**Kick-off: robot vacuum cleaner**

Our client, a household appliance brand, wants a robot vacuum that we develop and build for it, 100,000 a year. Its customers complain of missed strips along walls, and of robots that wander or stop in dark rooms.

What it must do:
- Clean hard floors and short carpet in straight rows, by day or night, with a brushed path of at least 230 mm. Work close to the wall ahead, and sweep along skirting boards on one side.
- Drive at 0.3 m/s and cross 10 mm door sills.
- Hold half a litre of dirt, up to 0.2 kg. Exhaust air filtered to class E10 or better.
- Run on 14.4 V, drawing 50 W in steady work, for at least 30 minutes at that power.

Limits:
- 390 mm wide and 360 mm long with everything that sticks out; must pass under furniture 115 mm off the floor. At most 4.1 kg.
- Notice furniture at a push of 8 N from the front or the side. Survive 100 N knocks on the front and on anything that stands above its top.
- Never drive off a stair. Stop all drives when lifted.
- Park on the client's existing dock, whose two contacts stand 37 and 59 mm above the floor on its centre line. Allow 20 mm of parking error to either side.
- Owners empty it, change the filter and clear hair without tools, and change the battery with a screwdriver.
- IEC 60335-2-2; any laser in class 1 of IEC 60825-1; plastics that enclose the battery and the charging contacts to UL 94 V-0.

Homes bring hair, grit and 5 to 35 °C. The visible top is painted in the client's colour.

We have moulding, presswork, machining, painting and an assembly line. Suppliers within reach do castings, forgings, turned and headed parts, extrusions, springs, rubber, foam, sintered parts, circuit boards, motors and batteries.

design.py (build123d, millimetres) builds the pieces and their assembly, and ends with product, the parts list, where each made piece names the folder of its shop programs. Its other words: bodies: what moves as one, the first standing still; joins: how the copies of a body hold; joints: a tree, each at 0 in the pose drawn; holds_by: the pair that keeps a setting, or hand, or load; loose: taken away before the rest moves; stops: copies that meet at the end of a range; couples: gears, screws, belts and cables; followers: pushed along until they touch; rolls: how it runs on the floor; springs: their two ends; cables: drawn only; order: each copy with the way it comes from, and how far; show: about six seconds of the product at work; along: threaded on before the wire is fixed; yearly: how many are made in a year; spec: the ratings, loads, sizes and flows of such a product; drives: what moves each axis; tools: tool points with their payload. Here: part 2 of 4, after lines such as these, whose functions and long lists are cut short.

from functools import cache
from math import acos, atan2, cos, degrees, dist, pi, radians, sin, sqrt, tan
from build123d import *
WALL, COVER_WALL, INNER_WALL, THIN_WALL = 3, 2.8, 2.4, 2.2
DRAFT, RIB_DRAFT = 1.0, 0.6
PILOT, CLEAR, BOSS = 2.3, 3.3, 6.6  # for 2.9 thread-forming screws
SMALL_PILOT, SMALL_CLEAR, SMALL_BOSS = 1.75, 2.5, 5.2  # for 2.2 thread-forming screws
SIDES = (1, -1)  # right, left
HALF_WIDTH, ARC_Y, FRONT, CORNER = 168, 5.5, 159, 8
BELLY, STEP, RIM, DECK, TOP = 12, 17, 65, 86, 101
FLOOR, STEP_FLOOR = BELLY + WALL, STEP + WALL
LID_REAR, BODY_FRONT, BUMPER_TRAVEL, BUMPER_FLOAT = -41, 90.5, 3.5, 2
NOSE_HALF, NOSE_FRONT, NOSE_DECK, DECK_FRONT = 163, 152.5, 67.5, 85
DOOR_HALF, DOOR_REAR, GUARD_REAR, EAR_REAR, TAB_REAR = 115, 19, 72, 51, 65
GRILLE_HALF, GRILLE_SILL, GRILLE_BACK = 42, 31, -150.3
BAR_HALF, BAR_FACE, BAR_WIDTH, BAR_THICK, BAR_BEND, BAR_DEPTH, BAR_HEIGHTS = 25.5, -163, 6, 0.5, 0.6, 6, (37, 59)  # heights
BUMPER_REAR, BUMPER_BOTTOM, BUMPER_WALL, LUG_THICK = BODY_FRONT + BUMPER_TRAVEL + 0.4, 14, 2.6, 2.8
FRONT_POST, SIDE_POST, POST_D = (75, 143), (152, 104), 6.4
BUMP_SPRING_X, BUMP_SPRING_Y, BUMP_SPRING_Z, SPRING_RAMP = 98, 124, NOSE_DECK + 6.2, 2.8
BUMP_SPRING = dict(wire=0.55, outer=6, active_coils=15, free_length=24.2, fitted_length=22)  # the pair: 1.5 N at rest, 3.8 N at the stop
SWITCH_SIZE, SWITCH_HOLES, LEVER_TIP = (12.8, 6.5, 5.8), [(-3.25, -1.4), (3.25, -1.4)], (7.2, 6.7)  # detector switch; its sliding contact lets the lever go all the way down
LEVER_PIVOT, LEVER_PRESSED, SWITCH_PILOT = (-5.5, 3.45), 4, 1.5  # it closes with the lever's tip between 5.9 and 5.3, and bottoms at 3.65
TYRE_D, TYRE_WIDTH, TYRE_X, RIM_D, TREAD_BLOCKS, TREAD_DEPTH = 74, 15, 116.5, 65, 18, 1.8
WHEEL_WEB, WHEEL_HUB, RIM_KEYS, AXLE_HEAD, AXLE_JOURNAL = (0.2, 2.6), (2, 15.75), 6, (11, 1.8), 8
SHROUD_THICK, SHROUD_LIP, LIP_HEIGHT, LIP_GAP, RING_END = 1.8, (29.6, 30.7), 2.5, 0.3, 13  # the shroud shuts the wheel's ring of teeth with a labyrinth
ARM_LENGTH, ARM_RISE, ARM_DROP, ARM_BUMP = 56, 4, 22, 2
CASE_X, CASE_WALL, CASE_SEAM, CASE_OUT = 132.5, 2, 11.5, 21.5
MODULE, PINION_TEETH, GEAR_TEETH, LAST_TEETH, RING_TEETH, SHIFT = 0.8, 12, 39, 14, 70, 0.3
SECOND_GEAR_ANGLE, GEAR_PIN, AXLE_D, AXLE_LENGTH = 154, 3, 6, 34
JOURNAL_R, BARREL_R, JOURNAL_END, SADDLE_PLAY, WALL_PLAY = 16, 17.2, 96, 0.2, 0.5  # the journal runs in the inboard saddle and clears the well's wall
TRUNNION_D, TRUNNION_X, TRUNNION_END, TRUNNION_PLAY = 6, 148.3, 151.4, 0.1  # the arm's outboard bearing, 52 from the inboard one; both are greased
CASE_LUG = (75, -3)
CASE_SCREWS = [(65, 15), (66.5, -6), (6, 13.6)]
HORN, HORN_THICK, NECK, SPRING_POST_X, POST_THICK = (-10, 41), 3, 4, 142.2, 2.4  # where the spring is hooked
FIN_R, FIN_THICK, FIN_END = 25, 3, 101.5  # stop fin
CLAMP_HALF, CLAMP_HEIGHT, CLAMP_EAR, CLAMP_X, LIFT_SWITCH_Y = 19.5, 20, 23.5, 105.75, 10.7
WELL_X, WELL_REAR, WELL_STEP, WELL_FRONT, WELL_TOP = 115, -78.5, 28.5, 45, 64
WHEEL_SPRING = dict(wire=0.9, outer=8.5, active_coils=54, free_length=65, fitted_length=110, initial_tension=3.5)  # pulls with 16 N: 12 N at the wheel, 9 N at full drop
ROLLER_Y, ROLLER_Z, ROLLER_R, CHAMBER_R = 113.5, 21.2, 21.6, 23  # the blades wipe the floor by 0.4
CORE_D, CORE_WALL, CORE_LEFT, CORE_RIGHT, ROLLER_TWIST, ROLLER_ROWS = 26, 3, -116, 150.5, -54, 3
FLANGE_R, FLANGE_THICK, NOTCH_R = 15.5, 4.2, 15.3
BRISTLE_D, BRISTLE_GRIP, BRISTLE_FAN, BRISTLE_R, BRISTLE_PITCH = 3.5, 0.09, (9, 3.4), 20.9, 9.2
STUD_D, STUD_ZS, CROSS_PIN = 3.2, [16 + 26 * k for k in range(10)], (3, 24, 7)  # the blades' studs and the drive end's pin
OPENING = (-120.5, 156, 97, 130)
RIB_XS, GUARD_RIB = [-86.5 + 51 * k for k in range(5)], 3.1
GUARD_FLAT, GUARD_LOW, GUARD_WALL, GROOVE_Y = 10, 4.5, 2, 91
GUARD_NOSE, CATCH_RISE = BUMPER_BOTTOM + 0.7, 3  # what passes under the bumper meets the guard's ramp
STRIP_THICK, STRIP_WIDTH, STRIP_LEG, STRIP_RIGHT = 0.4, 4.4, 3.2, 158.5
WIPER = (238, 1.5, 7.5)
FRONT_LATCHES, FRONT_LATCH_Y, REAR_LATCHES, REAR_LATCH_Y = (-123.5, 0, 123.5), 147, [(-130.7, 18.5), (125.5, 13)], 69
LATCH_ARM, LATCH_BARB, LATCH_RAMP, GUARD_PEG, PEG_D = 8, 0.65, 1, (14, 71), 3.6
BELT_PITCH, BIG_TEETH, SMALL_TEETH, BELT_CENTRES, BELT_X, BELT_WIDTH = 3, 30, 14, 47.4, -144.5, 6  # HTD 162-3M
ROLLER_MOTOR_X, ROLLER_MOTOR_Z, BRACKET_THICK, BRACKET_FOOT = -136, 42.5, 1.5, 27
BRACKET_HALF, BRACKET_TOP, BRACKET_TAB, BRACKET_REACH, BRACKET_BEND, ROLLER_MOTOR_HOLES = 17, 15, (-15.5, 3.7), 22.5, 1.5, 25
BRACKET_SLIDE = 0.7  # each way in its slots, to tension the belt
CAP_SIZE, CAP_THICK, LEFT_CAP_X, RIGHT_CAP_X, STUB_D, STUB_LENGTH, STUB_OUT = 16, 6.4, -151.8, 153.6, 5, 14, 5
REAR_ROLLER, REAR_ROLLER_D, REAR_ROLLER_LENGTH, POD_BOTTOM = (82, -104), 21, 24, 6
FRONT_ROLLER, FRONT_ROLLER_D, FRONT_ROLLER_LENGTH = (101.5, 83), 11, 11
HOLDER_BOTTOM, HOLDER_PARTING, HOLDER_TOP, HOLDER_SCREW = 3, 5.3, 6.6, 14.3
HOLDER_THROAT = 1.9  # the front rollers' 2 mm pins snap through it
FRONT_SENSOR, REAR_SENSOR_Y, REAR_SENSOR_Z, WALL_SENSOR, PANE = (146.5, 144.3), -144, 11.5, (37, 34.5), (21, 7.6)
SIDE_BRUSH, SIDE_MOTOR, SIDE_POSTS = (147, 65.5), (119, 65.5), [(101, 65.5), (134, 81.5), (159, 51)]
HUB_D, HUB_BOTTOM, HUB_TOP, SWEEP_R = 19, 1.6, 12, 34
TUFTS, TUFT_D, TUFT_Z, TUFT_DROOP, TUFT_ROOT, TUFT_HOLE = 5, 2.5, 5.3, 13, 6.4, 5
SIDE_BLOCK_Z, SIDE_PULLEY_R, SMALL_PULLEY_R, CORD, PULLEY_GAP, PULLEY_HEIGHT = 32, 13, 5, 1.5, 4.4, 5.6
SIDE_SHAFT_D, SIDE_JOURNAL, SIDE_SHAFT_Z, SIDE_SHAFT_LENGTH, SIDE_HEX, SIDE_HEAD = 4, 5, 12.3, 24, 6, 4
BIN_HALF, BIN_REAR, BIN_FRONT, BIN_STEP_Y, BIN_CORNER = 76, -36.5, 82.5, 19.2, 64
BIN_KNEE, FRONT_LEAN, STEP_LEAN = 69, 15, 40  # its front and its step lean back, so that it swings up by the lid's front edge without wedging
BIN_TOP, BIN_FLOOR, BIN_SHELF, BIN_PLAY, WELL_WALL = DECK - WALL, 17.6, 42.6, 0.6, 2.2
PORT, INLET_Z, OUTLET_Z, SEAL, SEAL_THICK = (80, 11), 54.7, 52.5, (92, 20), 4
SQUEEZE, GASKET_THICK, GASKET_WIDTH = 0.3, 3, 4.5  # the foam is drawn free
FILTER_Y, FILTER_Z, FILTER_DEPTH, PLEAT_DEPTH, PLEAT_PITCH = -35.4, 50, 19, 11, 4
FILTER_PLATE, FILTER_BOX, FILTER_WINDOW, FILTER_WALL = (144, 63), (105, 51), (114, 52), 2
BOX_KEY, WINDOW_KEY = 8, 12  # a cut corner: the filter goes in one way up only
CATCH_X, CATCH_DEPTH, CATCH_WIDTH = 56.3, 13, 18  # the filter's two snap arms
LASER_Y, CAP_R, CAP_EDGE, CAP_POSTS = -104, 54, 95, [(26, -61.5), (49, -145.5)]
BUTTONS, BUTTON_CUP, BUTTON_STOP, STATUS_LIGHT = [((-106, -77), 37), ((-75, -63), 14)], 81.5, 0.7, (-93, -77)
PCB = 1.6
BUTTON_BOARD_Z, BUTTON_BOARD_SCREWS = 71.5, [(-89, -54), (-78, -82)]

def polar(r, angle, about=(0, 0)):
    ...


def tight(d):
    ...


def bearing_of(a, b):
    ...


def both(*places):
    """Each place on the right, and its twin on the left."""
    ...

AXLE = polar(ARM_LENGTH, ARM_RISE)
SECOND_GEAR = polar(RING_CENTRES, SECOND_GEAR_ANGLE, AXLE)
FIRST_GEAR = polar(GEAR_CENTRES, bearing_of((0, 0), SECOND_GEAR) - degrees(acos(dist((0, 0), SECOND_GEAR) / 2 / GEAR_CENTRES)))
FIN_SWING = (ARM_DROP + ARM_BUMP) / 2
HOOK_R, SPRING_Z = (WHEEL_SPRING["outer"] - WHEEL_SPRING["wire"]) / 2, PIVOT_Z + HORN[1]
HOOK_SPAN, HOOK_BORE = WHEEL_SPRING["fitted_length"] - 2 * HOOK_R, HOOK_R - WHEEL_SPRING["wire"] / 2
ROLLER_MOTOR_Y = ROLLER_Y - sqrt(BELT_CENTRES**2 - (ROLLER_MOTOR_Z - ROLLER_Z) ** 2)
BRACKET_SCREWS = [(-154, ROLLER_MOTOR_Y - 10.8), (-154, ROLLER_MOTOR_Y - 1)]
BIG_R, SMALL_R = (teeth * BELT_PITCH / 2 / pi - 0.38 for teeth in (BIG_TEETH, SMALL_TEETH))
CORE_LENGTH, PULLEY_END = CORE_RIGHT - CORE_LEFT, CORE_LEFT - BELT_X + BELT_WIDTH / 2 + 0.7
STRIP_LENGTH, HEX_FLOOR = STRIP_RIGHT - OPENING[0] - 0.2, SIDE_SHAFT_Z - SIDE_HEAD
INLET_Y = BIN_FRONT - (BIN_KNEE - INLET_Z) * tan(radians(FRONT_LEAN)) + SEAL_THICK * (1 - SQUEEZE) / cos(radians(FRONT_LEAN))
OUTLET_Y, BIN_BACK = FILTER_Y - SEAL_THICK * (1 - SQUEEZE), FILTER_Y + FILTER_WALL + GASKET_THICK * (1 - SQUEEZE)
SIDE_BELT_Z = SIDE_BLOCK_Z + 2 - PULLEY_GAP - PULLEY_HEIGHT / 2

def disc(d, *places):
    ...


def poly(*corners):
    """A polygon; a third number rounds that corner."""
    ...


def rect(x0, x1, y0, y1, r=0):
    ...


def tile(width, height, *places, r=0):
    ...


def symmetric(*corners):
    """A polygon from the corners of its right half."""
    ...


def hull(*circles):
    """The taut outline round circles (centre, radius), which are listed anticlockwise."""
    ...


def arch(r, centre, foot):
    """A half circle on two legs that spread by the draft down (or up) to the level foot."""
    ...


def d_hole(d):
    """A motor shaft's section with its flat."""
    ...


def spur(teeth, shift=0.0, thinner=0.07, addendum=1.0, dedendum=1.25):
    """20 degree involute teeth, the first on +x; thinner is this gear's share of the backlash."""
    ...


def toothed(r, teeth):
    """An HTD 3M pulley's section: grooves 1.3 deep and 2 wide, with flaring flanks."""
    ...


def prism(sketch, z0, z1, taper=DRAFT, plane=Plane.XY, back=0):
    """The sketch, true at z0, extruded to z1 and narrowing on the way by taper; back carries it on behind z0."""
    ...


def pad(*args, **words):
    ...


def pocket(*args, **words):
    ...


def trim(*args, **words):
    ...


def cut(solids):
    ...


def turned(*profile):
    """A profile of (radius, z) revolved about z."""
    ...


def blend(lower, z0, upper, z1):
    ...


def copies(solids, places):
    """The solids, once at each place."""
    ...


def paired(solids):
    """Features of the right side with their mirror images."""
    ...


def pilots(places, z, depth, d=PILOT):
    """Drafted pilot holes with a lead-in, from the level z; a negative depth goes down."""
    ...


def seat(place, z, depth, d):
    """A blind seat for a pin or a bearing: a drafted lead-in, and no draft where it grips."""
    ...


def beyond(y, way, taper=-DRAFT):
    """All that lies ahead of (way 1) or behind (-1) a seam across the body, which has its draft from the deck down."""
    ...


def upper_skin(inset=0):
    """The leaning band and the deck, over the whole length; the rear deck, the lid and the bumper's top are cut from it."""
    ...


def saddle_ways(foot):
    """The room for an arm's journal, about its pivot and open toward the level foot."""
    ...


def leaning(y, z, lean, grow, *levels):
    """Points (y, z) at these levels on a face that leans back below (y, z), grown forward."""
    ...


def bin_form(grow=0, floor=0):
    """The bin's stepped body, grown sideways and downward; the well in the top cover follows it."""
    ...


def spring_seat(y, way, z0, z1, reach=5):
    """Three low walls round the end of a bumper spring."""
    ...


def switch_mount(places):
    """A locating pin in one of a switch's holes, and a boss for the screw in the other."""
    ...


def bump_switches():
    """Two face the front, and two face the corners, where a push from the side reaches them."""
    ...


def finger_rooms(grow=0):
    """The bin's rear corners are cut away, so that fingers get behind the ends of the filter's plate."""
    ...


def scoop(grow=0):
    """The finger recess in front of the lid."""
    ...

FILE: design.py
@cache
def make_bumper_top():
    roof, posts = DECK - COVER_WALL + 0.1, both(FRONT_POST, SIDE_POST)
    with BuildPart() as part:
        add(upper_skin())
        cut(upper_skin(COVER_WALL) - scoop(COVER_WALL))
        cut(scoop())
        cut(beyond(BUMPER_REAR, -1))
        # Guide posts with shoulders that ride on the front deck, spring seats and switch paddles
        pad(disc(POST_D, *posts), RIM, roof, -RIB_DRAFT)
        pad(tile(12 + 2 * BUMPER_FLOAT, 1.3, *posts), NOSE_DECK + 0.25, roof, -RIB_DRAFT)
        cut(pilots(posts, RIM, 18))
        end, low = BUMP_SPRING_Y + BUMP_SPRING["fitted_length"], NOSE_DECK + 0.5
        add(spring_seat(end + SPRING_RAMP, -1, roof, low, 5 + SPRING_RAMP))
        ramp = poly((end - 1, roof), (end - 1, low + SPRING_RAMP + 1.6), (end + SPRING_RAMP + 0.4, low + 0.2), (end + SPRING_RAMP + 0.4, roof))  # presses the free spring back as the top comes down
        add(copies(prism(ramp, -1, 1, 0, Plane.YZ)[0] & prism(rect(-0.55, 0.55, end + 0.05, end + 10), low, roof, -RIB_DRAFT)[0], [(x + way * 1.6, 0) for x, y in both((BUMP_SPRING_X, 0)) for way in SIDES]))
        pad(tile(1.3, 10, *both((BUMP_SPRING_X, BUMP_SPRING_Y + 13))), BUMP_SPRING_Z + 3.4, roof, -RIB_DRAFT)
        for place, stroke in zip(bump_switches(), 2 * [BUMPER_TRAVEL] + 2 * [BUMPER_FLOAT * sqrt(2)]):
            add(place * prism(tile(9, 1.4, (LEVER_TIP[0], LEVER_PRESSED + stroke + 0.7)), 0.8, roof - NOSE_DECK, -RIB_DRAFT)[0])
    return part.part


def cap_plan(inset=0):
    with BuildSketch() as sketch:
        add(arch(CAP_R - inset, (0, LASER_Y), -180))
        add(disc(2 * (HALF_WIDTH - 1 - inset), (0, ARC_Y)), mode=Mode.INTERSECT)
        fillet(sketch.vertices().group_by(Axis.Y)[0], 7.5 - inset)
    return sketch.sketch


@cache
def make_turret_cap():
    with BuildPart() as part:
        pad(cap_plan(), CAP_EDGE + 1, TOP, 32)
        fillet(part.edges().group_by(Axis.Z)[-1], 1)
        pad(cap_plan(), CAP_EDGE + 1, CAP_EDGE, 0)
        pocket(cap_plan(2), CAP_EDGE, TOP - 2.2, 32)
        add(Part() + prism(disc(SMALL_BOSS, *both(*CAP_POSTS)), DECK, TOP - 2, -DRAFT) & prism(cap_plan(0.5), CAP_EDGE + 1, TOP, 32, back=10)[0])
        cut(pilots(both(*CAP_POSTS), DECK, 12, SMALL_PILOT))
    return part.part


def button(d):
    """z = 0 is the deck. Its fork snaps over the head of a 12 mm tactile switch; its skirt lands in the cup before the switch is overloaded."""
    skirt, stem_top = BUTTON_CUP + BUTTON_STOP - DECK, BUTTON_BOARD_Z + PCB + 7.3 - DECK
    neck, end = stem_top - 1.8, stem_top - 2.8
    with BuildPart() as part:
        add(turned((0, 0.2), (d / 2 - 0.1, 0.2, 0.6), (d / 2, skirt), (d / 2 - 1.4, skirt), (d / 2 - 1.6, -1.6), (3.5, -1.6), (3.35, end), (0, end)))
        pocket(symmetric((1.86, -1.6), (1.92, neck), (1.68, neck - 0.3), (1.68, neck - 0.5), (2.1, end)), -4, 4, 0, Plane.XZ)
        pad(tile(1.6, 5), -1.6, stem_top)
    return part.part


@cache
def make_power_button():
    return button(BUTTONS[0][1])


@cache
def make_info_button():
    return button(BUTTONS[1][1])


def vents():
    places = [(5 * k, (GRILLE_SILL + RIM) / 2) for k in range(-7, 8)]
    return prism(tile(3.2, 12, *places), -BAR_FACE, -GRILLE_BACK + 2, plane=Plane.XZ)


def bar_slots():
    return prism(tile(1.3, BAR_WIDTH + 0.4, *both(*[(BAR_HALF - BAR_THICK + 0.65, z) for z in BAR_HEIGHTS])), -GRILLE_BACK + 2, -BAR_FACE, -RIB_DRAFT, Plane.XZ)


@cache
def make_grille():
    """Built in the body's frame; its depth runs along -y."""
    back, face = -GRILLE_BACK, -BAR_FACE - BAR_THICK
    wall = lambda inset: prism(disc(2 * (HALF_WIDTH + 0.1 - inset), (0, ARC_Y)), RIM, BELLY)[0]
    bars = [(0, z) for z in BAR_HEIGHTS]
    with BuildPart() as part:
        add(prism(rect(-GRILLE_HALF + 0.2, GRILLE_HALF - 0.2, GRILLE_SILL + 0.05, RIM), back, face, plane=Plane.XZ)[0] & wall(0))
        pad(rect(-GRILLE_HALF - 4, GRILLE_HALF + 4, GRILLE_SILL + 0.05, RIM), back, back + 1.7, 0, Plane.XZ)
        cut(prism(rect(-GRILLE_HALF + 2, GRILLE_HALF - 2, GRILLE_SILL + 1.8, RIM - 1.8), back, face, plane=Plane.XZ)[0] & wall(2))
        for z in BAR_HEIGHTS:  # a cored pad under each bar
            pad(rect(BAR_THICK - BAR_HALF, BAR_HALF - BAR_THICK, -face, BAR_FACE + BAR_DEPTH, 0.6), z - BAR_WIDTH / 2, z + BAR_WIDTH / 2, 0)
        pocket(tile(2 * BAR_HALF - 8, BAR_WIDTH - 3, *bars), face - BAR_DEPTH, face - 1.8, plane=Plane.XZ)
        cut(vents() + bar_slots())
    return part.part


def bar(folded):
    """A charging bar; z = 0 is its face. Its two tabs are folded over behind the grille."""
    t, x, r, depth, tab = BAR_THICK, BAR_HALF, BAR_BEND, BAR_DEPTH, 2.4
    outer = [(x - t - tab, depth + t), (x, depth + t, r + t)] if folded else [(x, depth + tab + 0.15)]
    inner = [(x - t, depth, r), (x - t - tab, depth)] if folded else [(x - t, depth + tab + 0.15)]
    half = [(x, 0, r + t), *outer[::-1], *inner[::-1], (x - t, t, r)]
    with BuildPart() as part:
        extrude(Plane.XZ * symmetric(*half), BAR_WIDTH / 2, both=True)
    return part.part


@cache
def make_charging_bar():
    return bar(True)


# ================================================================ Brush guard and small rollers
def guard_latches():
    """The guard's five snap arms: x, y, the side of its window on which each stands, and the window. Front and rear barbs face each other."""
    return [(x, FRONT_LATCH_Y, 1, (12, 10)) for x in FRONT_LATCHES] + [(x, REAR_LATCH_Y, -1, (width, 4.6)) for x, width in REAR_LATCHES]


def barb_level(way):
    return STEP_FLOOR + 0.05 + (LATCH_RAMP if way < 0 else CATCH_RISE)


def latch_windows():
    return [solid for x, y, way, window in guard_latches() for solid in prism(tile(*window, (x, y - way * window[1] / 2)), barb_level(way), 3, -RIB_DRAFT)]


def latch_part(x, y, way, *profile):
    """A profile of (distance behind the window's edge, z), as wide as an arm."""
    return prism(poly(*[(y + way * u, z) for u, z in profile]), x - LATCH_ARM, x + LATCH_ARM, 0, Plane.YZ)[0] & prism(tile(LATCH_ARM, 8, (x, y)), GUARD_FLAT, 28, RIB_DRAFT)[0]


def guard_opening():
    return [solid for end in (0, STEP + 1) for solid in prism(rect(*OPENING), GUARD_LOW + 0.4, end, -DRAFT)]


def brush_way():
    return prism(disc(HUB_D + 5, SIDE_BRUSH), STEP, 0, -DRAFT)


def funnels(grow=0):
    """The two hoppers under the front drop sensors."""
    x, y = FRONT_SENSOR
    return paired(blend(rect(131.5 - grow, 160.8 + grow, 133 - grow, 150.5 + grow), GUARD_LOW, tile(PANE[0] + 1 + 2 * grow, PANE[1] + 0.6 + 2 * grow, (x, y)), STEP))


def guard_form(inset=0):
    """The guard's outside, or with an inset its inside."""
    i, x, (hx, hy) = inset, NOSE_HALF - 0.5 - inset * 0.9, FRONT_ROLLER
    outline = symmetric((20 - i / 3, TAB_REAR + i, 9), (32 - i / 3, GUARD_REAR + i, 14), (DOOR_HALF + 1.4 + i, GUARD_REAR + i), (DOOR_HALF + 1.4 + i, EAR_REAR + 0.5 + i),
                        (x, EAR_REAR + 0.5 + i, 12.5 - i), (x, NOSE_FRONT - 0.5 - i * 0.9, 5.5 - i))
    profile = poly((40, STEP), (40, GUARD_FLAT + i), (76 + i / 2, GUARD_FLAT + i, 3), (82 + i / 2, GUARD_LOW + i, 12 - i), (OPENING[3] + 1, GUARD_LOW + i), (NOSE_FRONT, GUARD_NOSE + i), (NOSE_FRONT, STEP))
    with BuildPart() as body:
        pad(profile, -170, 170, 0, Plane.YZ)
        pocket(rect(-170, OPENING[0] - 1.5 + i, 92 - i, OPENING[3] + 1.5 + i), GUARD_FLAT + i, 0, -8)
        for x0, x1, r in ((-159.5 + i, OPENING[0] + 2, 17.4), (-150.6 + i * 0.8, -135 - i * 0.8, 18.5)):  # the housing over the pulley
            add(prism(disc(2 * (r - i * 0.9), (ROLLER_Y, ROLLER_Z)), x0 - 2, x1 + 2, 0, Plane.YZ)[0] & prism(rect(x0, x1, 60, 170), GUARD_FLAT + 3, 0, 2)[0])
        pad(tile(46 - 2 * i, 19 - 2 * i, *both((hx, hy)), r=7 - i), GUARD_FLAT + 1 + i, HOLDER_TOP + i, 20)
        pocket(tile(42 + 2 * i, 16.6 + 2 * i, *both((hx, hy + 0.6)), r=2 + i), HOLDER_TOP + i, 0, -DRAFT)
        trim(outline, STEP, 0)
    return body.part


def holder_screws():
    return both(*[(FRONT_ROLLER[0] + way * HOLDER_SCREW, FRONT_ROLLER[1]) for way in SIDES])


@cache
def make_brush_guard():
    x0, _, y0, y1 = OPENING
    with BuildPart() as room:
        add(guard_form(GUARD_WALL))
        pocket(rect(x0 - 3, 170, GROOVE_Y - 2, GROOVE_Y + 3.5), 0, GUARD_LOW + 5.3)  # the bead over the wiper's groove
        pocket(rect(x0 - 3, 170, GROOVE_Y - 2.6, GROOVE_Y - 0.6) + rect(-135, 135, 135.8, 137.6), STEP, 0, -DRAFT)  # walls that seal against the chamber
        cut(funnels(1.5))
        pocket(disc(SMALL_BOSS, *holder_screws()), STEP - 0.5, 0, -DRAFT)
        pocket(tile(2, 12, (LEFT_CAP_X - CAP_THICK / 2, ROLLER_Y), (RIGHT_CAP_X + CAP_THICK / 2 + 1, ROLLER_Y)), ROLLER_Z - CAP_SIZE / 2 - 0.05, 0, -DRAFT)  # trap the bearing caps
    with BuildPart() as part:
        add(guard_form())
        cut(room.part)
        for x, y, way, window in guard_latches():
            z, root = barb_level(way), GUARD_FLAT + 0.3 + (CATCH_RISE if way > 0 else 0)
            add(latch_part(x, y, way, (-LATCH_BARB, root), (-LATCH_BARB, z + 0.5), (0.3, z + 2.7), (1.1, z + 2.7), (1.4, root)))
        cut(latch_windows() + guard_opening() + funnels())
        for x, y, way, window in guard_latches()[len(FRONT_LATCHES):]:  # the rear barbs have ramps, and let go at a pull of 17 N
            add(latch_part(x, y, way, (0.3, barb_level(way) - 1.7), (-LATCH_BARB, barb_level(way)), (0.3, barb_level(way))))
        add(copies(turned((0, GUARD_FLAT + 1.5), (PEG_D / 2 + 0.08, GUARD_FLAT + 1.5), (PEG_D / 2, STEP_FLOOR - 1), (PEG_D / 2 - 0.6, STEP_FLOOR), (0, STEP_FLOOR)), both(GUARD_PEG)))  # take the carpet's drag
        rib = poly((y0 - 3, 9), (y0 - 3, GUARD_LOW + 0.1), (y0 + 0.3, GUARD_LOW + 0.1), (y0 + 5, 2.4), (y1 - 4, 2.4), (y1 + 1, GUARD_LOW + 0.3), (y1 + 6.5, GUARD_LOW + 3.2), (y1 + 6.5, 9),
                   (y1 - 1, 9), (ROLLER_Y + 6, 5.3), (ROLLER_Y - 6, 5.3), (y0 + 1, 9))
        drafted = Part() + [prism(tile(GUARD_RIB, 60, (0, ROLLER_Y)), GUARD_LOW + 0.4, end)[0] for end in (0, STEP)]
        add(copies(prism(rib, -GUARD_RIB, GUARD_RIB, 0, Plane.YZ)[0] & drafted, [(x, 0) for x in RIB_XS]))
        pocket(rect(x0, STRIP_RIGHT + 0.2, GROOVE_Y, GROOVE_Y + 2.3), GUARD_LOW + 3, 0, -RIB_DRAFT)
        cut(brush_way())
        pocket(tile(FRONT_ROLLER_LENGTH + 1.5, FRONT_ROLLER_D + 0.6, *both(FRONT_ROLLER)), HOLDER_TOP, STEP + 1, -DRAFT, back=2)
        cut(pilots(holder_screws(), HOLDER_TOP, 11, SMALL_PILOT))
    return part.part


@cache
def make_guard_strip():
    """An angle whose short leg stands in the guard's groove; the origin is its outer corner."""
    t = STRIP_THICK
    with BuildPart() as part:
        pad(poly((0, 0, 2 * t), (STRIP_WIDTH, 0), (STRIP_WIDTH, t), (t, t, t), (t, STRIP_LEG), (0, STRIP_LEG)), 0, STRIP_LENGTH, 0, Plane.YZ)
    return part.part


@cache
def make_floor_wiper():
    with BuildPart() as part:
        Box(*WIPER)
    return part.part


@cache
def make_roller_holder():
    """The origin is on the floor under the roller."""
    screws = both((HOLDER_SCREW, 0))
    with BuildPart() as part:
        pad(tile(41, 14.6, r=6), HOLDER_PARTING, HOLDER_BOTTOM, 10)
        pad(tile(41, 14.6, r=6), HOLDER_PARTING, HOLDER_TOP)
        pocket(tile(FRONT_ROLLER_LENGTH + 0.8, FRONT_ROLLER_D + 0.7, r=2), HOLDER_BOTTOM - 1, HOLDER_TOP, 0)
        z = FRONT_ROLLER_D / 2
        pocket(arch(1.03, (0, z), HOLDER_TOP + 1), -9.2, 9.2, 0, Plane.YZ)
        pocket(symmetric((1.3, HOLDER_BOTTOM - 1), (HOLDER_THROAT / 2, z - 1.1), (HOLDER_THROAT / 2, z)), -8, 8, 0, Plane.YZ)
        pocket(tile(1.8, 2.4, *both((8.3, 0))), HOLDER_BOTTOM - 1, z - 0.05, 0)  # only the lips beside the roller grip the pin
        pocket(tile(4.2, 0.8, *both((7.1, 2.5), (7.1, -2.5))), HOLDER_BOTTOM - 1, HOLDER_TOP + 1, 0)  # slits that let the lips spring
        pocket(disc(7, *screws), HOLDER_BOTTOM, HOLDER_BOTTOM + 2, 8)
        pocket(disc(SMALL_CLEAR, *screws), HOLDER_BOTTOM, HOLDER_TOP, 0)
    return part.part


def barrel(d, length, end_d, bore):
    with BuildPart() as body:
        with BuildSketch(Plane.XZ):
            with BuildLine():
                ThreePointArc((end_d / 2, -length / 2), (d / 2, 0), (end_d / 2, length / 2))
                Polyline((end_d / 2, length / 2), (bore / 2 + 0.1, length / 2), (bore / 2, length / 4), (bore / 2, -length / 4), (bore / 2 + 0.1, -length / 2), (end_d / 2, -length / 2))
            make_face()
        revolve(axis=Axis.Z)
    return body.part


@cache
def make_front_roller():
    with BuildPart() as part:
        add(barrel(FRONT_ROLLER_D, FRONT_ROLLER_LENGTH, 8.4, 2.25))
    return part.part


@cache
def make_rear_roller():
    half = REAR_ROLLER_LENGTH / 2
    with BuildPart() as part:
        add(barrel(REAR_ROLLER_D, REAR_ROLLER_LENGTH, 10, 3.25))
        for way in SIDES:  # cored from both ends
            cut(turned((3.5, way * 1), (5.9, way * 1), (6.1, way * half), (3.3, way * half)) & barrel(REAR_ROLLER_D + 8, 2 * half + 2, 20, 1))
    return part.part


@cache
def make_sensor_window():
    """A clear cup: its pane fills the opening in the wall, and the sensor sits in it. z = 0 is the wall's inner face."""
    w, h = PANE
    with BuildPart() as part:
        pad(tile(w + 3.6, h + 2.4), 0, 3, 0)
        pad(tile(w, h), 0, -1.3, 0)
        pocket(tile(w + 1.2, h), 1.2, 3, 0)
        pocket(tile(w - 2.4, h - 2.4), -0.1, 2, 0)
    return part.part


# ================================================================ Wheel modules
def case_plan(inset=0):
    gear = MODULE * (GEAR_TEETH / 2 + 1 - SHIFT) + 1 + CASE_WALL
    return hull(((0, 0), 13 - inset), (FIRST_GEAR, gear - inset), (AXLE, 21 - inset), (SECOND_GEAR, gear - inset))


@cache
def make_right_gear_case():
    """The swinging arm: a tray for the gears, a shroud over the wheel's teeth, and a sleeve round the motor that is the arm's inboard journal."""
    sleeve_end, barrel_end, (hx, hy) = JOURNAL_END - CASE_X, WELL_X + 0.2 - CASE_X, HORN
    with BuildPart() as part:
        pad(case_plan(), 0, CASE_SEAM, RIB_DRAFT)
        pad(case_plan(1.1), CASE_SEAM, CASE_SEAM + 1.2, 0)  # lapped joint
        pad(disc(2 * BARREL_R), 0, CASE_WALL, 0)
        pad(disc(6, CASE_LUG), 0, CASE_SEAM, RIB_DRAFT)
        pad(disc(RIM_D, AXLE), 0, SHROUD_THICK, 0)
        pad(disc(2 * SHROUD_LIP[1], AXLE) - disc(2 * SHROUD_LIP[0], AXLE), 0, -LIP_HEIGHT, 0)
        notch = [(hx - 2.2, hy + 1), (hx, hy + 1), (hx, hy - 1), (hx - 2.2, hy - 1)]
        pad(poly((hx + 1, 8), (hx + 26, 18), (hx + NECK, hy - 5, 6), (hx + NECK, hy + 3.5, 1.5), (hx - 2.2, hy + 3.5, 1), *notch), 0, HORN_THICK, 0)  # spring horn
        pocket(case_plan(CASE_WALL + 0.1), CASE_SEAM + 1.2, CASE_WALL, RIB_DRAFT)
        pad(disc(11, AXLE) + disc(SMALL_BOSS, *CASE_SCREWS), CASE_WALL, CASE_SEAM, RIB_DRAFT)
        # Barrel, journal and stop fin
        add(turned((13.95, 0), (BARREL_R, 0), (BARREL_R - 0.2, barrel_end), (JOURNAL_R + 0.2, barrel_end), (JOURNAL_R, sleeve_end + 0.4), (JOURNAL_R - 0.4, sleeve_end), (14.35, sleeve_end)))
        add(Rot(0, 0, FIN_SWING - ARM_BUMP) * prism(rect(-FIN_THICK / 2 - 0.2, FIN_THICK / 2 + 0.2, 15, FIN_R), 0, FIN_END - CASE_X, RIB_DRAFT)[0])
        add(barrel_frame())
        # Holes
        pocket(disc(10.2), 0, CASE_WALL, 0)
        pocket(disc(2.8, *motor_holes(WHEEL_MOTOR)), 0, CASE_WALL, 0)
        pocket(disc(14.1, SECOND_GEAR), 0, CASE_WALL, 0)
        pocket(disc(GEAR_PIN + 0.1, FIRST_GEAR), CASE_WALL / 2, CASE_WALL, 0)  # blind, so that the pin is shut in
        cut(Pos(*AXLE) * turned((0, 0), (AXLE_D / 2 + 0.4, 0), (tight(AXLE_D) / 2, 0.5), (tight(AXLE_D) / 2, CASE_SEAM), (0, CASE_SEAM)))
        cut(pilots(CASE_SCREWS, CASE_SEAM, -9.5, SMALL_PILOT))
    return part.part


def barrel_frame():
    """The ribbed frame under the barrel."""
    with BuildPart() as body:
        below = Plane(origin=(0, 0, 0), x_dir=(1, 0, 0), z_dir=(0, -1, 0))
        pad(rect(-11.5, 13, -15, 0) - rect(-10.1, 11.6, -13.6, -1.4) + tile(5, 1.3, (10, -7.5)), 8, 18.4, RIB_DRAFT, below)
        pocket(disc(2 * BARREL_R - 2), 1, -20, 0)
    return body.part


def lid_form(inset=0):
    """The gear case's lid, which falls away toward the pivot to clear the body's round rear."""
    top = CASE_OUT - inset
    with BuildPart() as body:
        pad(case_plan(inset + 0.1), CASE_SEAM, top, 2, back=inset)
        pocket(poly((-16, top - 7.8), (11, top - 6.2), (27, top), (27, CASE_OUT + 5), (-16, CASE_OUT + 5)), -40, 40, 0, Plane.XZ)
        pad(disc(21 - 2 * inset, AXLE), top - 1, top + 1.4, 20)
        if not inset:
            pad(disc(14, SECOND_GEAR), top - 0.2, top + 0.7, 20)
            pad(disc(5.8, CASE_LUG), CASE_SEAM, top - 0.5, 2)
    return body.part


@cache
def make_right_gear_lid():
    with BuildPart() as room:
        add(lid_form(CASE_WALL))
        to_wall = [hull((place, 3.8), (polar(5, bearing_of(AXLE, place), place), 3.8)) for place in CASE_SCREWS[:2]]
        pocket(disc(6.6, FIRST_GEAR) + disc(10.6, AXLE) + disc(7.6, CASE_SCREWS[2]) + to_wall, CASE_SEAM, CASE_OUT + 2, -RIB_DRAFT)
        pocket(disc(5), CASE_SEAM + 0.5, CASE_OUT, -DRAFT)  # keeps the pinion on
    with BuildPart() as part:
        add(lid_form())
        r, end = TRUNNION_D / 2, TRUNNION_END - CASE_X
        add(turned((0, CASE_SEAM + 2), (r, CASE_SEAM + 2), (r, end - 0.5), (r - 0.5, end), (0, end)))  # trunnion
        cut(room.part)
        pocket(disc(2.4), CASE_SEAM, end - CASE_WALL)
        pocket(case_plan(1.0), CASE_SEAM, CASE_SEAM + 1.3, 0)
        pad(disc(6.4, SECOND_GEAR), 7.1, CASE_OUT - 1, -RIB_DRAFT)
        pad(disc(6.6, FIRST_GEAR) + disc(10.6, AXLE) + disc(4.3, *CASE_SCREWS), CASE_SEAM, CASE_SEAM + 1.4, 0)
        cut([seat(FIRST_GEAR, CASE_SEAM, 5.6, tight(GEAR_PIN)), seat(SECOND_GEAR, 7.1, 12.9, tight(GEAR_PIN)), seat(AXLE, CASE_SEAM, 9.3, AXLE_D + 0.1)])
        pocket(disc(4.8, *CASE_SCREWS), CASE_SEAM + 2.8, CASE_OUT + 1, -DRAFT)
        pocket(disc(SMALL_CLEAR, *CASE_SCREWS), CASE_SEAM, CASE_SEAM + 3, 0)
    return part.part

@cache
def make_right_pivot_clamp():
    """Holds the journal in its saddle."""
    x0, x1 = JOURNAL_END + 0.5, WELL_X - 0.1
    stop = CLAMP_HEIGHT * tan(radians(FIN_SWING)) + (FIN_THICK / 2 + 0.02) / cos(radians(FIN_SWING))
    with BuildPart() as part:
        pad(rect(x0, x1, -CLAMP_HALF, CLAMP_HALF), 0, CLAMP_HEIGHT, RIB_DRAFT)
        pad(tile(9, 2 * CLAMP_EAR + 9, (CLAMP_X, 0), r=4), 0, WALL, 0)
        cut(clamp_room())
        pocket(rect(FIN_END - 1.5, x1 + 1, -stop, stop), CLAMP_HEIGHT, 10, RIB_DRAFT)
        pocket(disc(CLEAR, (CLAMP_X, CLAMP_EAR), (CLAMP_X, -CLAMP_EAR)), 0, WALL, 0)
        pad(rect(x0 + 0.3, x0 + 2.7, 1 - CLAMP_HALF, CLAMP_HALF - 1), CLAMP_HEIGHT, CLAMP_HEIGHT + 4)  # stiffens the bridge beside the slot
        switch_mount([Pos(CLAMP_X, LIFT_SWITCH_Y, CLAMP_HEIGHT) * Rot(0, 0, 180)])
    return part.part


def clamp_room():
    t = THIN_WALL
    return (prism(rect(JOURNAL_END + 0.5 + t, WELL_X - 0.1 - t, -CLAMP_HALF + t, CLAMP_HALF - t), 0, CLAMP_HEIGHT - t, RIB_DRAFT)
            + saddle_ways(-2))


def mirrored(piece, about):
    with BuildPart() as part:
        add(piece)
        mirror(about=about, mode=Mode.REPLACE)
    return part.part


@cache
def make_left_gear_case():
    return mirrored(make_right_gear_case(), Plane.XY)


@cache
def make_left_gear_lid():
    return mirrored(make_right_gear_lid(), Plane.XY)


@cache
def make_left_pivot_clamp():
    return mirrored(make_right_pivot_clamp(), Plane.YZ)


@cache
def make_motor_pinion():
    with BuildPart() as part:
        pad(spur(PINION_TEETH, SHIFT), 7, CASE_SEAM, 0)
        pad(disc(6.4), 7, CASE_WALL + 0.5)  # spaces it from the motor
        pocket(d_hole(tight(2.3)), 7, CASE_SEAM, 0)
        pocket(disc(2.5), 7, CASE_WALL, -DRAFT)
    return part.part


def gear_wheel(z0, z1, hub):
    """A 39-tooth wheel with a rim, a web and a hub."""
    with BuildPart() as body:
        pad(spur(GEAR_TEETH, -SHIFT), z0, z1, 0)
        pocket(disc(24.4) - disc(hub), z1, z0 + 2.2, 0)
    return body.part


@cache
def make_first_gear():
    with BuildPart() as part:
        add(gear_wheel(7.2, CASE_SEAM - 0.25, 7))
        pad(spur(PINION_TEETH, SHIFT), CASE_WALL + 0.2, 7.2, 0)
        pocket(disc(GEAR_PIN + 0.2), 0, CASE_SEAM, 0)
    return part.part


@cache
def make_second_gear():
    with BuildPart() as part:
        add(gear_wheel(CASE_WALL + 0.25, 6.85, 6.4))
        pad(disc(13.7), -0.2, CASE_WALL + 0.25, -DRAFT)  # runs in the case's wall and keeps the grease in
        pad(spur(LAST_TEETH, SHIFT), -7.6, -0.2, 0)
        pocket(disc(9.8) - disc(6.4), 5, 1.2, DRAFT)
        pocket(disc(GEAR_PIN + 0.2), -8, CASE_SEAM, 0)
    return part.part


def rim_keys(r):
    """Ribs across the rim that drive the tyre."""
    halves = [solid for end in (0.2, TYRE_WIDTH - 0.2) for solid in prism(rect(RIM_D / 2 - 1, r, -1.5, 1.5), TYRE_WIDTH / 2, end, RIB_DRAFT)]
    return copies(halves, [Rot(0, 0, 360 / RIM_KEYS * k) for k in range(RIM_KEYS)])


@cache
def make_wheel():
    """z = 0 is the tyre's inner side, where the wheel is a plain disc."""
    r, (web0, web1), (hub0, hub1), bore, mid = RIM_D / 2, WHEEL_WEB, WHEEL_HUB, AXLE_JOURNAL / 2 + 0.125, TYRE_WIDTH / 2
    head, rebate, edge = AXLE_HEAD[0] / 2 + 0.3, SHROUD_LIP[1] + LIP_GAP, TYRE_WIDTH - 0.2
    with BuildPart() as part:
        add(turned((bore, hub0 + 0.4), (bore + 0.4, hub0), (head, hub0), (head + 0.05, web0), (r - 0.1, web0), (r, mid - 2.4), (r, mid - 1), (r + 0.5, mid - 1), (r + 0.5, mid + 1), (r, mid + 1), (r, mid + 2.4),
                   (r - 0.1, edge), (rebate, edge), (rebate, RING_END), (20, RING_END), (20, web1), (head + 2.2, web1), (bore + 2.2, web1 + 2.4), (bore + 2.05, hub1), (bore, hub1)))
        add(rim_keys(r + 0.7))
        add(Part() + prism(spur(RING_TEETH, SHIFT, -0.15, 1.25, 0.9), RING_END, web1, 0.5) - prism(disc(20), 0, TYRE_WIDTH, 0), mode=Mode.SUBTRACT)
        add(copies(prism(rect(bore + 1, r - 7, -0.7, 0.7), web1, web1 + 3, 0), [Rot(0, 0, 60 * k) for k in range(6)]))
    return part.part


@cache
def make_tyre():
    """Two staggered rows of blocks; it is stretched over the bead on the rim."""
    r, bore, mid, root = TYRE_D / 2, RIM_D / 2, TYRE_WIDTH / 2, TYRE_D / 2 - TREAD_DEPTH
    gap = poly(polar(root, -3.8), polar(r + 1, -5), polar(r + 1, 5), polar(root, 3.8))
    with BuildPart() as part:
        add(turned((bore, 0), (r - 0.15, 0, 1.2), (r, mid), (r - 0.15, TYRE_WIDTH, 1.2), (bore, TYRE_WIDTH), (bore, mid + 1), (bore + 0.5, mid + 1), (bore + 0.5, mid - 1), (bore, mid - 1)))
        pocket(Sketch() + copies(rect(bore - 1, bore + 0.8, -1.5, 1.5), [Rot(0, 0, 360 / RIM_KEYS * k) for k in range(RIM_KEYS)]), 0, TYRE_WIDTH, 0)
        for row, end in enumerate((-1, TYRE_WIDTH + 1)):
            cut(copies(prism(gap, mid + (0.4 if row else -0.4), end, -DRAFT), [Rot(0, 0, 360 / TREAD_BLOCKS * (k + row / 2)) for k in range(TREAD_BLOCKS)]))
    return part.part


def axle_profile():
    """It is pressed in until its shoulder meets the gear case, which sets the wheel's end float."""
    r, journal, shoulder, (head_d, head) = AXLE_D / 2, AXLE_JOURNAL / 2, CASE_X - TYRE_X - AXLE_HEAD[1], AXLE_HEAD
    return [(0, -head), (head_d / 2 - 0.4, -head), (head_d / 2, -head + 0.4), (head_d / 2, 0), (journal, 0), (journal, shoulder), (r, shoulder), (r, AXLE_LENGTH - 0.5), (r - 0.5, AXLE_LENGTH), (0, AXLE_LENGTH)]


@cache
def make_wheel_axle():
    with BuildPart() as part:
        add(turned(*axle_profile()))
    return part.part


def coil(spring, hooks=0):
    # The room that the coils take at their fitted length
    return prism(disc(spring["outer"]) - disc(spring["outer"] - 2 * spring["wire"]), hooks, spring["fitted_length"] - hooks, 0)


@cache
def make_wheel_spring():
    wire = WHEEL_SPRING["wire"]
    with BuildPart() as part:
        add(coil(WHEEL_SPRING, 2 * HOOK_R - wire / 2))
        with Locations((0, 0, HOOK_R), (0, 0, HOOK_R + HOOK_SPAN)):
            Torus(HOOK_R, wire / 2 - 0.01, rotation=(90, 0, 0))
        pad(disc(wire - 0.1, (0, 2 * HOOK_R), (0, HOOK_SPAN)), -HOOK_R, HOOK_R, 0, Plane.YZ)
        trim(tile(20, 20), 0, WHEEL_SPRING["fitted_length"], 0)
    return part.part


@cache
def make_bumper_spring():
    with BuildPart() as part:
        add(coil(BUMP_SPRING))
    return part.part


# ================================================================ Main roller; along z from the core's left end
def twist(z):
    return ROLLER_TWIST * (z / CORE_LENGTH - 0.5)


def radial(turn, z):
    """A frame on the core's axis whose z points outward, on the helix of the row at that turn; x runs along the core."""
    return Pos(0, 0, z) * Rot(0, 0, turn + twist(z)) * Rot(0, 90, 0)


def bristle_places():
    """Five tufts stand between two of the guard's ribs, and three at each end."""
    bay = RIB_XS[1] - RIB_XS[0]
    zs = [x - CORE_LEFT + bay / 2 + k * BRISTLE_PITCH for x in (RIB_XS[0] - bay, *RIB_XS) for k in range(-2, 3)]
    return [radial(360 / ROLLER_ROWS * (k + 0.5), z) for k in range(ROLLER_ROWS) for z in zs if BRISTLE_D < z < CORE_LENGTH - BRISTLE_D]


def stud_places():
    return [radial(360 / ROLLER_ROWS * k, z) for k in range(ROLLER_ROWS) for z in STUD_ZS]


def cross_pin_place():
    return radial(90 / ROLLER_ROWS, CROSS_PIN[2])


@cache
def make_roller_core():
    """Drilled along six helices, for the tufts and for the blades' studs."""
    hole = lambda d: prism(disc(d), CORE_D / 2 - CORE_WALL - 1, CORE_D / 2 + 1, 0)
    with BuildPart() as part:
        pad(disc(CORE_D) - disc(CORE_D - 2 * CORE_WALL), 0, CORE_LENGTH, 0)
        cut(copies(hole(BRISTLE_D), bristle_places()) + copies(hole(STUD_D), stud_places()) + copies(prism(disc(CROSS_PIN[0]), -CORE_D, CORE_D, 0), [cross_pin_place()]))
    return part.part


@cache
def make_roller_blade():
    """Wound along the core on a curved foot, and notched where the guard's ribs pass. Its barbed studs button it to the core."""
    section = poly((12, 2.8), (14, 2.8), (14.4, 0.8), (ROLLER_R, 0.55), (ROLLER_R, -0.55), (14.4, -0.8), (14, -2.8), (12, -2.8)) - disc(CORE_D + 0.04)
    z0, z1, r, bore = 0.2, CORE_LENGTH - 0.2, STUD_D / 2 - 0.03, CORE_D / 2 - CORE_WALL - 0.3
    with BuildPart() as part:
        add(Solid.extrude_linear_with_rotation(Pos(0, 0, z0) * Rot(0, 0, twist(z0)) * section.face(), (0, 0, z0), (0, 0, z1 - z0), twist(z1) - twist(z0)))
        for x in RIB_XS:
            pocket(disc(60) - disc(2 * NOTCH_R), x - CORE_LEFT - GUARD_RIB / 2 - 1, x - CORE_LEFT + GUARD_RIB / 2 + 1, 0)
        add(copies(turned((0, bore - 2.2), (r - 0.4, bore - 2.2), (r + 0.55, bore - 0.4), (r + 0.55, bore), (r, bore), (r, CORE_D / 2 + 0.5), (0, CORE_D / 2 + 0.5)), stud_places()[:len(STUD_ZS)]))
    return part.part


@cache
def bristle_tuft():
    """Its stapled root is driven into a smaller hole; its strands fan out along the row."""
    root, d = CORE_D / 2 - 0.4, 1.3
    with BuildPart() as part:
        pad(disc(BRISTLE_D + BRISTLE_GRIP), CORE_D / 2 - CORE_WALL + 0.1, CORE_D / 2, 0)
        for k in range(-3, 4):
            way = 1 if k % 2 else -1
            foot, tip = Vector(0.28 * k, 0.5 * way, root), Vector((BRISTLE_FAN[0] - d) / 6 * k, (BRISTLE_FAN[1] - d) / 2 * way, BRISTLE_R - 0.2)
            extrude(Plane(foot, z_dir=tip - foot) * disc(d), (tip - foot).length)
    return part.part


def roller_end(flange):
    """The spigot, the flange and the boss for the stub pin; z = 0 is the core's end, and +z points away from it."""
    r = CORE_D / 2 - CORE_WALL - 0.03
    with BuildPart() as body:
        add(turned((0, -12), (4.4, -12), (4.55, 0), (r - 2.1, 0), (r - 1.95, -12), (r - 0.6, -12), (r - 0.11, -11), (r, 0), (FLANGE_R, 0), (FLANGE_R - 0.05, flange), (0, flange)))
    return body.part


@cache
def make_drive_end(drilled=True):
    """The orange end: a notched flange that sheds hair, and the toothed pulley."""
    neck, teeth, shoulder = BIG_R + 0.3, PULLEY_END - BELT_WIDTH - 1.4, CORE_LEFT - LEFT_CAP_X
    with BuildPart() as part:
        add(roller_end(WALL))
        add(turned((0, WALL), (FLANGE_R - 0.05, WALL), (FLANGE_R - 0.08, FLANGE_THICK - 0.4), (neck + 0.3, FLANGE_THICK - 0.4), (neck, teeth), (0, teeth)))
        pad(toothed(BIG_R, BIG_TEETH), teeth, PULLEY_END, RIB_DRAFT)
        cut(turned((BIG_R - 0.6, PULLEY_END), (BIG_R + 1, PULLEY_END), (BIG_R + 1, PULLEY_END - 1.6)))  # leads the belt on
        cut(turned((4.8, WALL), (neck - 3.1, WALL), (neck - 2.8, PULLEY_END), (4.5, PULLEY_END)))
        add(copies(prism(rect(3.5, neck - 2.2, -0.65, 0.65), PULLEY_END - 1, WALL, -RIB_DRAFT), [Rot(0, 0, 60 * k) for k in range(6)]))  # tie the pulley to the post
        pad(disc(6.8), shoulder, PULLEY_END, -DRAFT)
        cut(copies(prism(rect(FLANGE_R - 0.9, FLANGE_R + 1, -1.1, 1.1), 0, FLANGE_THICK, -DRAFT), [Rot(0, 0, 30 * k) for k in range(12)]))
        cut(seat((0, 0), shoulder, STUB_OUT - STUB_LENGTH, tight(STUB_D)))
        pocket(disc(4.6), -12, shoulder - 1, RIB_DRAFT)
        if drilled:
            pocket(disc(CROSS_PIN[0], (0, -CROSS_PIN[2])), -CORE_D, CORE_D, 0, Plane.YZ)
    return part.part


@cache
def make_idle_end():
    shoulder = RIGHT_CAP_X - CORE_RIGHT
    with BuildPart() as part:
        add(roller_end(shoulder - 0.8))
        pad(disc(6.8), 0, shoulder, 0)
        cut(seat((0, 0), shoulder, STUB_OUT - STUB_LENGTH, tight(STUB_D)))
        pocket(disc(4.2), -12, 0, RIB_DRAFT)
    return part.part


@cache
def make_bearing_cap():
    """A square block round a 685 bearing."""
    with BuildPart() as part:
        pad(tile(CAP_SIZE, CAP_SIZE, r=3.5), 0, CAP_THICK, RIB_DRAFT)
        cut(seat((0, 0), 0, STUB_OUT, tight(11)))
        pocket(disc(8), STUB_OUT, CAP_THICK, 0)
    return part.part


@cache
def make_motor_pulley():
    """z = 0 is the roller motor's face.."""
    mid = ROLLER_MOTOR_X - BELT_X
    with BuildPart() as part:
        pad(toothed(SMALL_R, SMALL_TEETH), mid - BELT_WIDTH / 2 - 0.6, mid + BELT_WIDTH / 2 + 0.4, 0)
        pad(disc(2 * SMALL_R + 4), mid + BELT_WIDTH / 2 + 0.4, mid + BELT_WIDTH / 2 + 1.8, 0)
        pocket(d_hole(tight(3.2)), 0, 20, 0)
    return part.part


@cache
def make_motor_bracket():
    """The origin is the middle of the motor's face.."""
    t, r, foot = BRACKET_THICK, BRACKET_BEND, BRACKET_FOOT - ROLLER_MOTOR_Z
    with BuildPart() as part:
        pad(rect(-BRACKET_HALF, BRACKET_HALF, foot + t + r + 1.5, BRACKET_TOP, 1), 0, -t, 0, Plane.YZ)
        pad(poly((0, 0), (0, foot, r + t), (-BRACKET_REACH, foot), (-BRACKET_REACH, foot + t), (-t, foot + t, r), (-t, 0)), -BRACKET_TAB[0], -BRACKET_TAB[1], 0, Plane.XZ)
        pocket(disc(13.2) + disc(3.2, *both((ROLLER_MOTOR_HOLES / 2, 0))), 1, -t - 1, 0, Plane.YZ)
        pocket(Sketch() + copies(hull(((0, -BRACKET_SLIDE), CLEAR / 2), ((0, BRACKET_SLIDE), CLEAR / 2)), [(x - ROLLER_MOTOR_X, y - ROLLER_MOTOR_Y) for x, y in BRACKET_SCREWS]), foot, foot + t, 0)
    return part.part


# ================================================================ Side brush
def hexagon(across):
    with BuildSketch() as sketch:
        RegularPolygon(across / 2, 6, major_radius=False)
    return sketch.sketch


def tuft_places():
    """In the hub's frame; z runs out along each tuft."""
    return [Rot(0, 0, 360 / TUFTS * k) * Pos(TUFT_ROOT, 0, TUFT_Z) * Rot(0, 90 + TUFT_DROOP, 0) for k in range(TUFTS)]


@cache
def make_brush_hub(drilled=True):
    r = HUB_D / 2
    with BuildPart() as part:
        add(turned((0, HUB_BOTTOM), (r - 0.1, HUB_BOTTOM + 0.6, 1.6), (r, HUB_TOP), (r - 2, HUB_TOP), (r - 2.1, TUFT_Z + 2.4), (5.2, TUFT_Z + 2.4), (5.1, HUB_TOP), (0, HUB_TOP)))
        pocket(disc(HUB_D - 4.3) - disc(10.5) - copies(rect(0, r, -1.9, 1.9), [Rot(0, 0, 360 / TUFTS * k) for k in range(TUFTS)]), TUFT_Z + 2.4, HUB_BOTTOM + 2.5)
        pocket(hexagon(SIDE_HEX + 0.2), HUB_TOP, HEX_FLOOR - 0.1, 0)
        pocket(disc(5.05), HEX_FLOOR, HEX_FLOOR - 4, 0)  # for the magnet
        if drilled:
            cut(copies(prism(disc(TUFT_D), 0, TUFT_HOLE, 0), tuft_places()))
    return part.part


@cache
def make_tuft():
    """As it lies on the floor: the strands fan out, and their ends are bent flat. x points down."""
    droop, d, root = radians(TUFT_DROOP), 0.95, 4.5
    with BuildPart() as part:
        pad(disc(TUFT_D - 0.04), 0, 6, 0)
        for k in range(-3, 4):
            x, fan = 0.5 * (k % 2) - 0.25, tan(radians(3 * k))
            bend = (TUFT_Z - d / 2 - 0.02 - x * cos(droop)) / sin(droop)
            knee = Vector(x, 0.2 * k + (bend - root) * fan, bend)
            tip = knee + Vector(-sin(droop), fan, cos(droop)) * (SWEEP_R - TUFT_ROOT - bend * cos(droop))
            with BuildLine(mode=Mode.PRIVATE) as strand:
                FilletPolyline((x, 0.2 * k, root), knee, tip, radius=10)
            path = strand.wire()
            sweep(Plane(path @ 0, z_dir=path % 0) * disc(d), path)
    return part.part


def side_shaft_profile(head_r):
    """The pulley is pressed down to the shoulder, which sets the shaft's end float."""
    r, journal, shoulder = SIDE_SHAFT_D / 2, SIDE_JOURNAL / 2, SIDE_BELT_Z - PULLEY_HEIGHT / 2 - SIDE_SHAFT_Z
    return [(0, -SIDE_HEAD), (head_r, -SIDE_HEAD), (head_r, 0), (journal, 0), (journal, shoulder), (r, shoulder), (r, SIDE_SHAFT_LENGTH - 0.4), (r - 0.4, SIDE_SHAFT_LENGTH), (0, SIDE_SHAFT_LENGTH)]


@cache
def make_side_shaft():
    """The hexagon head drives the hub, whose magnet holds on to it.."""
    with BuildPart() as part:
        add(turned(*side_shaft_profile(SIDE_HEX)))
        trim(hexagon(SIDE_HEX), -SIDE_HEAD, SIDE_SHAFT_LENGTH, 0)
    return part.part


def groove(r, z, lip=1.1):
    """The edge of a pulley with a 40 degree vee that wedges the round belt at pitch radius r, from bottom to top."""
    half = lambda out: CORD / 2 / cos(radians(20)) + out * tan(radians(20))
    return [(r + lip, z - PULLEY_HEIGHT / 2), (r + lip, z - half(lip)), (r - 0.85, z - half(-0.85)), (r - 0.85, z + half(-0.85)), (r + lip, z + half(lip)), (r + lip, z + PULLEY_HEIGHT / 2)]


@cache
def make_side_pulley():
    bore, h = tight(SIDE_SHAFT_D) / 2, PULLEY_HEIGHT / 2
    with BuildPart() as part:
        add(turned((bore + 0.2, -h), (4, -h), (4, -1), (SIDE_PULLEY_R - 3, -1), (SIDE_PULLEY_R - 3, -h), *groove(SIDE_PULLEY_R, 0), (SIDE_PULLEY_R - 3, h), (SIDE_PULLEY_R - 3, 1), (4, 1), (4, h), (bore, h), (bore, -h + 0.4)))
    return part.part


@cache
def make_belt_pulley():
    """On the side brush's motor and on the laser's.."""
    with BuildPart() as part:
        add(turned((0, -PULLEY_HEIGHT / 2), *groove(SMALL_PULLEY_R, 0), (0, PULLEY_HEIGHT / 2)))
        pocket(d_hole(tight(2)), -3, 3, 0)
    return part.part


def motor_holes(motor, centre=(0, 0)):
    return [(centre[0], centre[1] + way * motor[7] / 2) for way in SIDES]


@cache
def make_side_block():
    """Carries the side motor and the shaft's upper bush.."""
    z, (left, front, right) = SIDE_BLOCK_Z, SIDE_POSTS
    with BuildPart() as part:
        pad(hull((left, 4.5), (right, 4.5), (SIDE_BRUSH, 11), (front, 4.5)) + hull((left, 4.5), (SIDE_MOTOR, 14.4)), z, z + 2, 0)
        pad(disc(27.6, SIDE_MOTOR) - disc(24.7, SIDE_MOTOR), z + 2, z + 5, 0)
        pad(disc(8.4, SIDE_BRUSH), z + 2, z + 4.5, 0)
        pad(disc(8.4, SIDE_BRUSH), z, SIDE_BELT_Z + PULLEY_HEIGHT / 2 + 0.25, 0)
        pocket(disc(SIDE_SHAFT_D + 0.25, SIDE_BRUSH) + disc(CLEAR, *SIDE_POSTS) + disc(3.3, *motor_holes(SIDE_BRUSH_MOTOR, SIDE_MOTOR)) + disc(6.6, SIDE_MOTOR), z - 4, z + 5, 0)
    return part.part


# ================================================================ Bin and air path
def keyed(width, height, key, up=1, r=0):
    """A centred rectangle whose upper right corner is cut off."""
    x, y = width / 2, up * height / 2
    return poly((-x, -y, r), (x, -y, r), (x, y - up * key), (x - key, y), (-x, y, r))


def ports():
    """The bin's inlet, and the window for the filter, through which it is emptied."""
    inlet_z = INLET_Z + SEAL_THICK * (1 - SQUEEZE) * sin(radians(FRONT_LEAN))
    return (prism(tile(*PORT, (0, inlet_z), r=2), -BIN_FRONT - 1, -BIN_FRONT + 8.5, 0, Plane.XZ)
            + prism(Pos(0, FILTER_Z) * keyed(*FILTER_WINDOW, WINDOW_KEY, r=2), -BIN_BACK - 3, -BIN_BACK + 1, -DRAFT, Plane.XZ))


@cache
def make_bin():
    """It holds 0.65 litres."""
    behind = lambda y, taper: prism(rect(-90, 90, BIN_REAR - 9, y), BIN_TOP, 0, taper)
    catch, low = FILTER_Y + CATCH_DEPTH, FILTER_Z - CATCH_WIDTH / 2
    with BuildPart() as part:
        add(bin_form() - behind(BIN_BACK, 0))
        cut(bin_form(-THIN_WALL, -THIN_WALL) - behind(BIN_BACK + THIN_WALL - 0.3, -RIB_DRAFT) - prism(finger_rooms(THIN_WALL), BIN_TOP, 0, -DRAFT))
        add(paired(prism(rect(CATCH_X, BIN_HALF - 1.6, catch - 2, catch), low, low + CATCH_WIDTH + 3, RIB_DRAFT, back=low - BIN_FLOOR - THIN_WALL + 0.1)))
        pocket(finger_rooms(), BIN_TOP, 0, -DRAFT)
        cut(ports())
    return part.part


def filter_room():
    return prism(keyed(FILTER_BOX[0] - 3.4, FILTER_BOX[1] - 3.4, BOX_KEY - 1, -1), FILTER_WALL, FILTER_DEPTH, -RIB_DRAFT)


@cache
def make_filter_frame():
    """A box that closes the bin's window; the ends of its plate are the tabs by which it is pulled. z = 0 is its back, which bears on the duct's seal; y points down."""
    t, x, z = FILTER_WALL, CATCH_X - 0.1, CATCH_DEPTH - 0.1
    arm = poly((x - 1.5, t), (x, t), (x, z), (x + 0.7, z + 0.7), (x + 0.7, z + 1.2), (x - 0.4, z + 4), (x - 1.25, z + 4))  # each holds 24 N against 6 from the gasket: 16 N at a tab frees it
    with BuildPart() as part:
        pad(tile(*FILTER_PLATE, r=4), t, 0, 30)  # its bevel leads it past the seal
        pad(keyed(*FILTER_BOX, BOX_KEY, -1, 2), t, FILTER_DEPTH, RIB_DRAFT)
        cut(filter_room())
        pad(tile(1.3, 13, *both((20, FILTER_BOX[1] / 2 - 7.5), (20, 7.5 - FILTER_BOX[1] / 2))), t, FILTER_DEPTH - PLEAT_DEPTH, RIB_DRAFT)  # carry the pleats
        add(paired(prism(arm, -CATCH_WIDTH, CATCH_WIDTH, 0, Plane.XZ)[0] & prism(tile(8, CATCH_WIDTH, (x, 0)), t, FILTER_DEPTH, RIB_DRAFT)[0]))
        pad(tile(1.4, 14, *both(*[(FILTER_PLATE[0] / 2 - 1, way * 19) for way in SIDES]), r=0.6), t, t + 1.6)  # beads for the fingertips
        pocket(tile(*PORT, (0, FILTER_Z - OUTLET_Z), r=2), 0, t, 0)
    return part.part


@cache
def make_filter_medium():
    folds = round(FILTER_BOX[0] / PLEAT_PITCH)
    line = [((k - folds) * PLEAT_PITCH / 2, FILTER_DEPTH - (PLEAT_DEPTH - 1.5 if k % 2 else 0)) for k in range(2 * folds + 1)]
    with BuildPart() as part:
        pad(poly(*line, *[(x, z - 1.5) for x, z in line[::-1]]), -FILTER_BOX[1], FILTER_BOX[1], 0, Plane.XZ)
        add(filter_room(), mode=Mode.INTERSECT)
    return part.part


def gasket_size(grow=0):
    return FILTER_WINDOW[0] + 1 + 2 * grow, FILTER_WINDOW[1] + 1 + 2 * grow


@cache
def make_filter_gasket():
    with BuildPart() as part:
        pad(tile(*gasket_size(GASKET_WIDTH), r=4) - tile(*gasket_size(), r=2), 0, GASKET_THICK, 0)
    return part.part


@cache
def make_port_seal():
    with BuildPart() as part:
        pad(tile(*SEAL, r=3) - tile(PORT[0] + 1, PORT[1], r=2), 0, SEAL_THICK, 0)
    return part.part


def flange(y, z, parting):
    """The face that carries a seal, drafted both ways from the parting."""
    plate = tile(SEAL[0] + 0.4, 2.6, (0, y))
    return prism(plate, parting, z + SEAL[1] / 2, RIB_DRAFT) + prism(plate, parting, z - SEAL[1] / 2, RIB_DRAFT)


def behind_throat():
    """The throat's face leans as the bin's front does."""
    low, high = INLET_Z - SEAL[1] / 2 - 2, INLET_Z + SEAL[1] / 2 + 2
    return prism(poly((40, high), (40, low), *leaning(INLET_Y, INLET_Z, FRONT_LEAN, 0, low, high)), -SEAL[0] / 2 - 2, SEAL[0] / 2 + 2, 0, Plane.YZ)
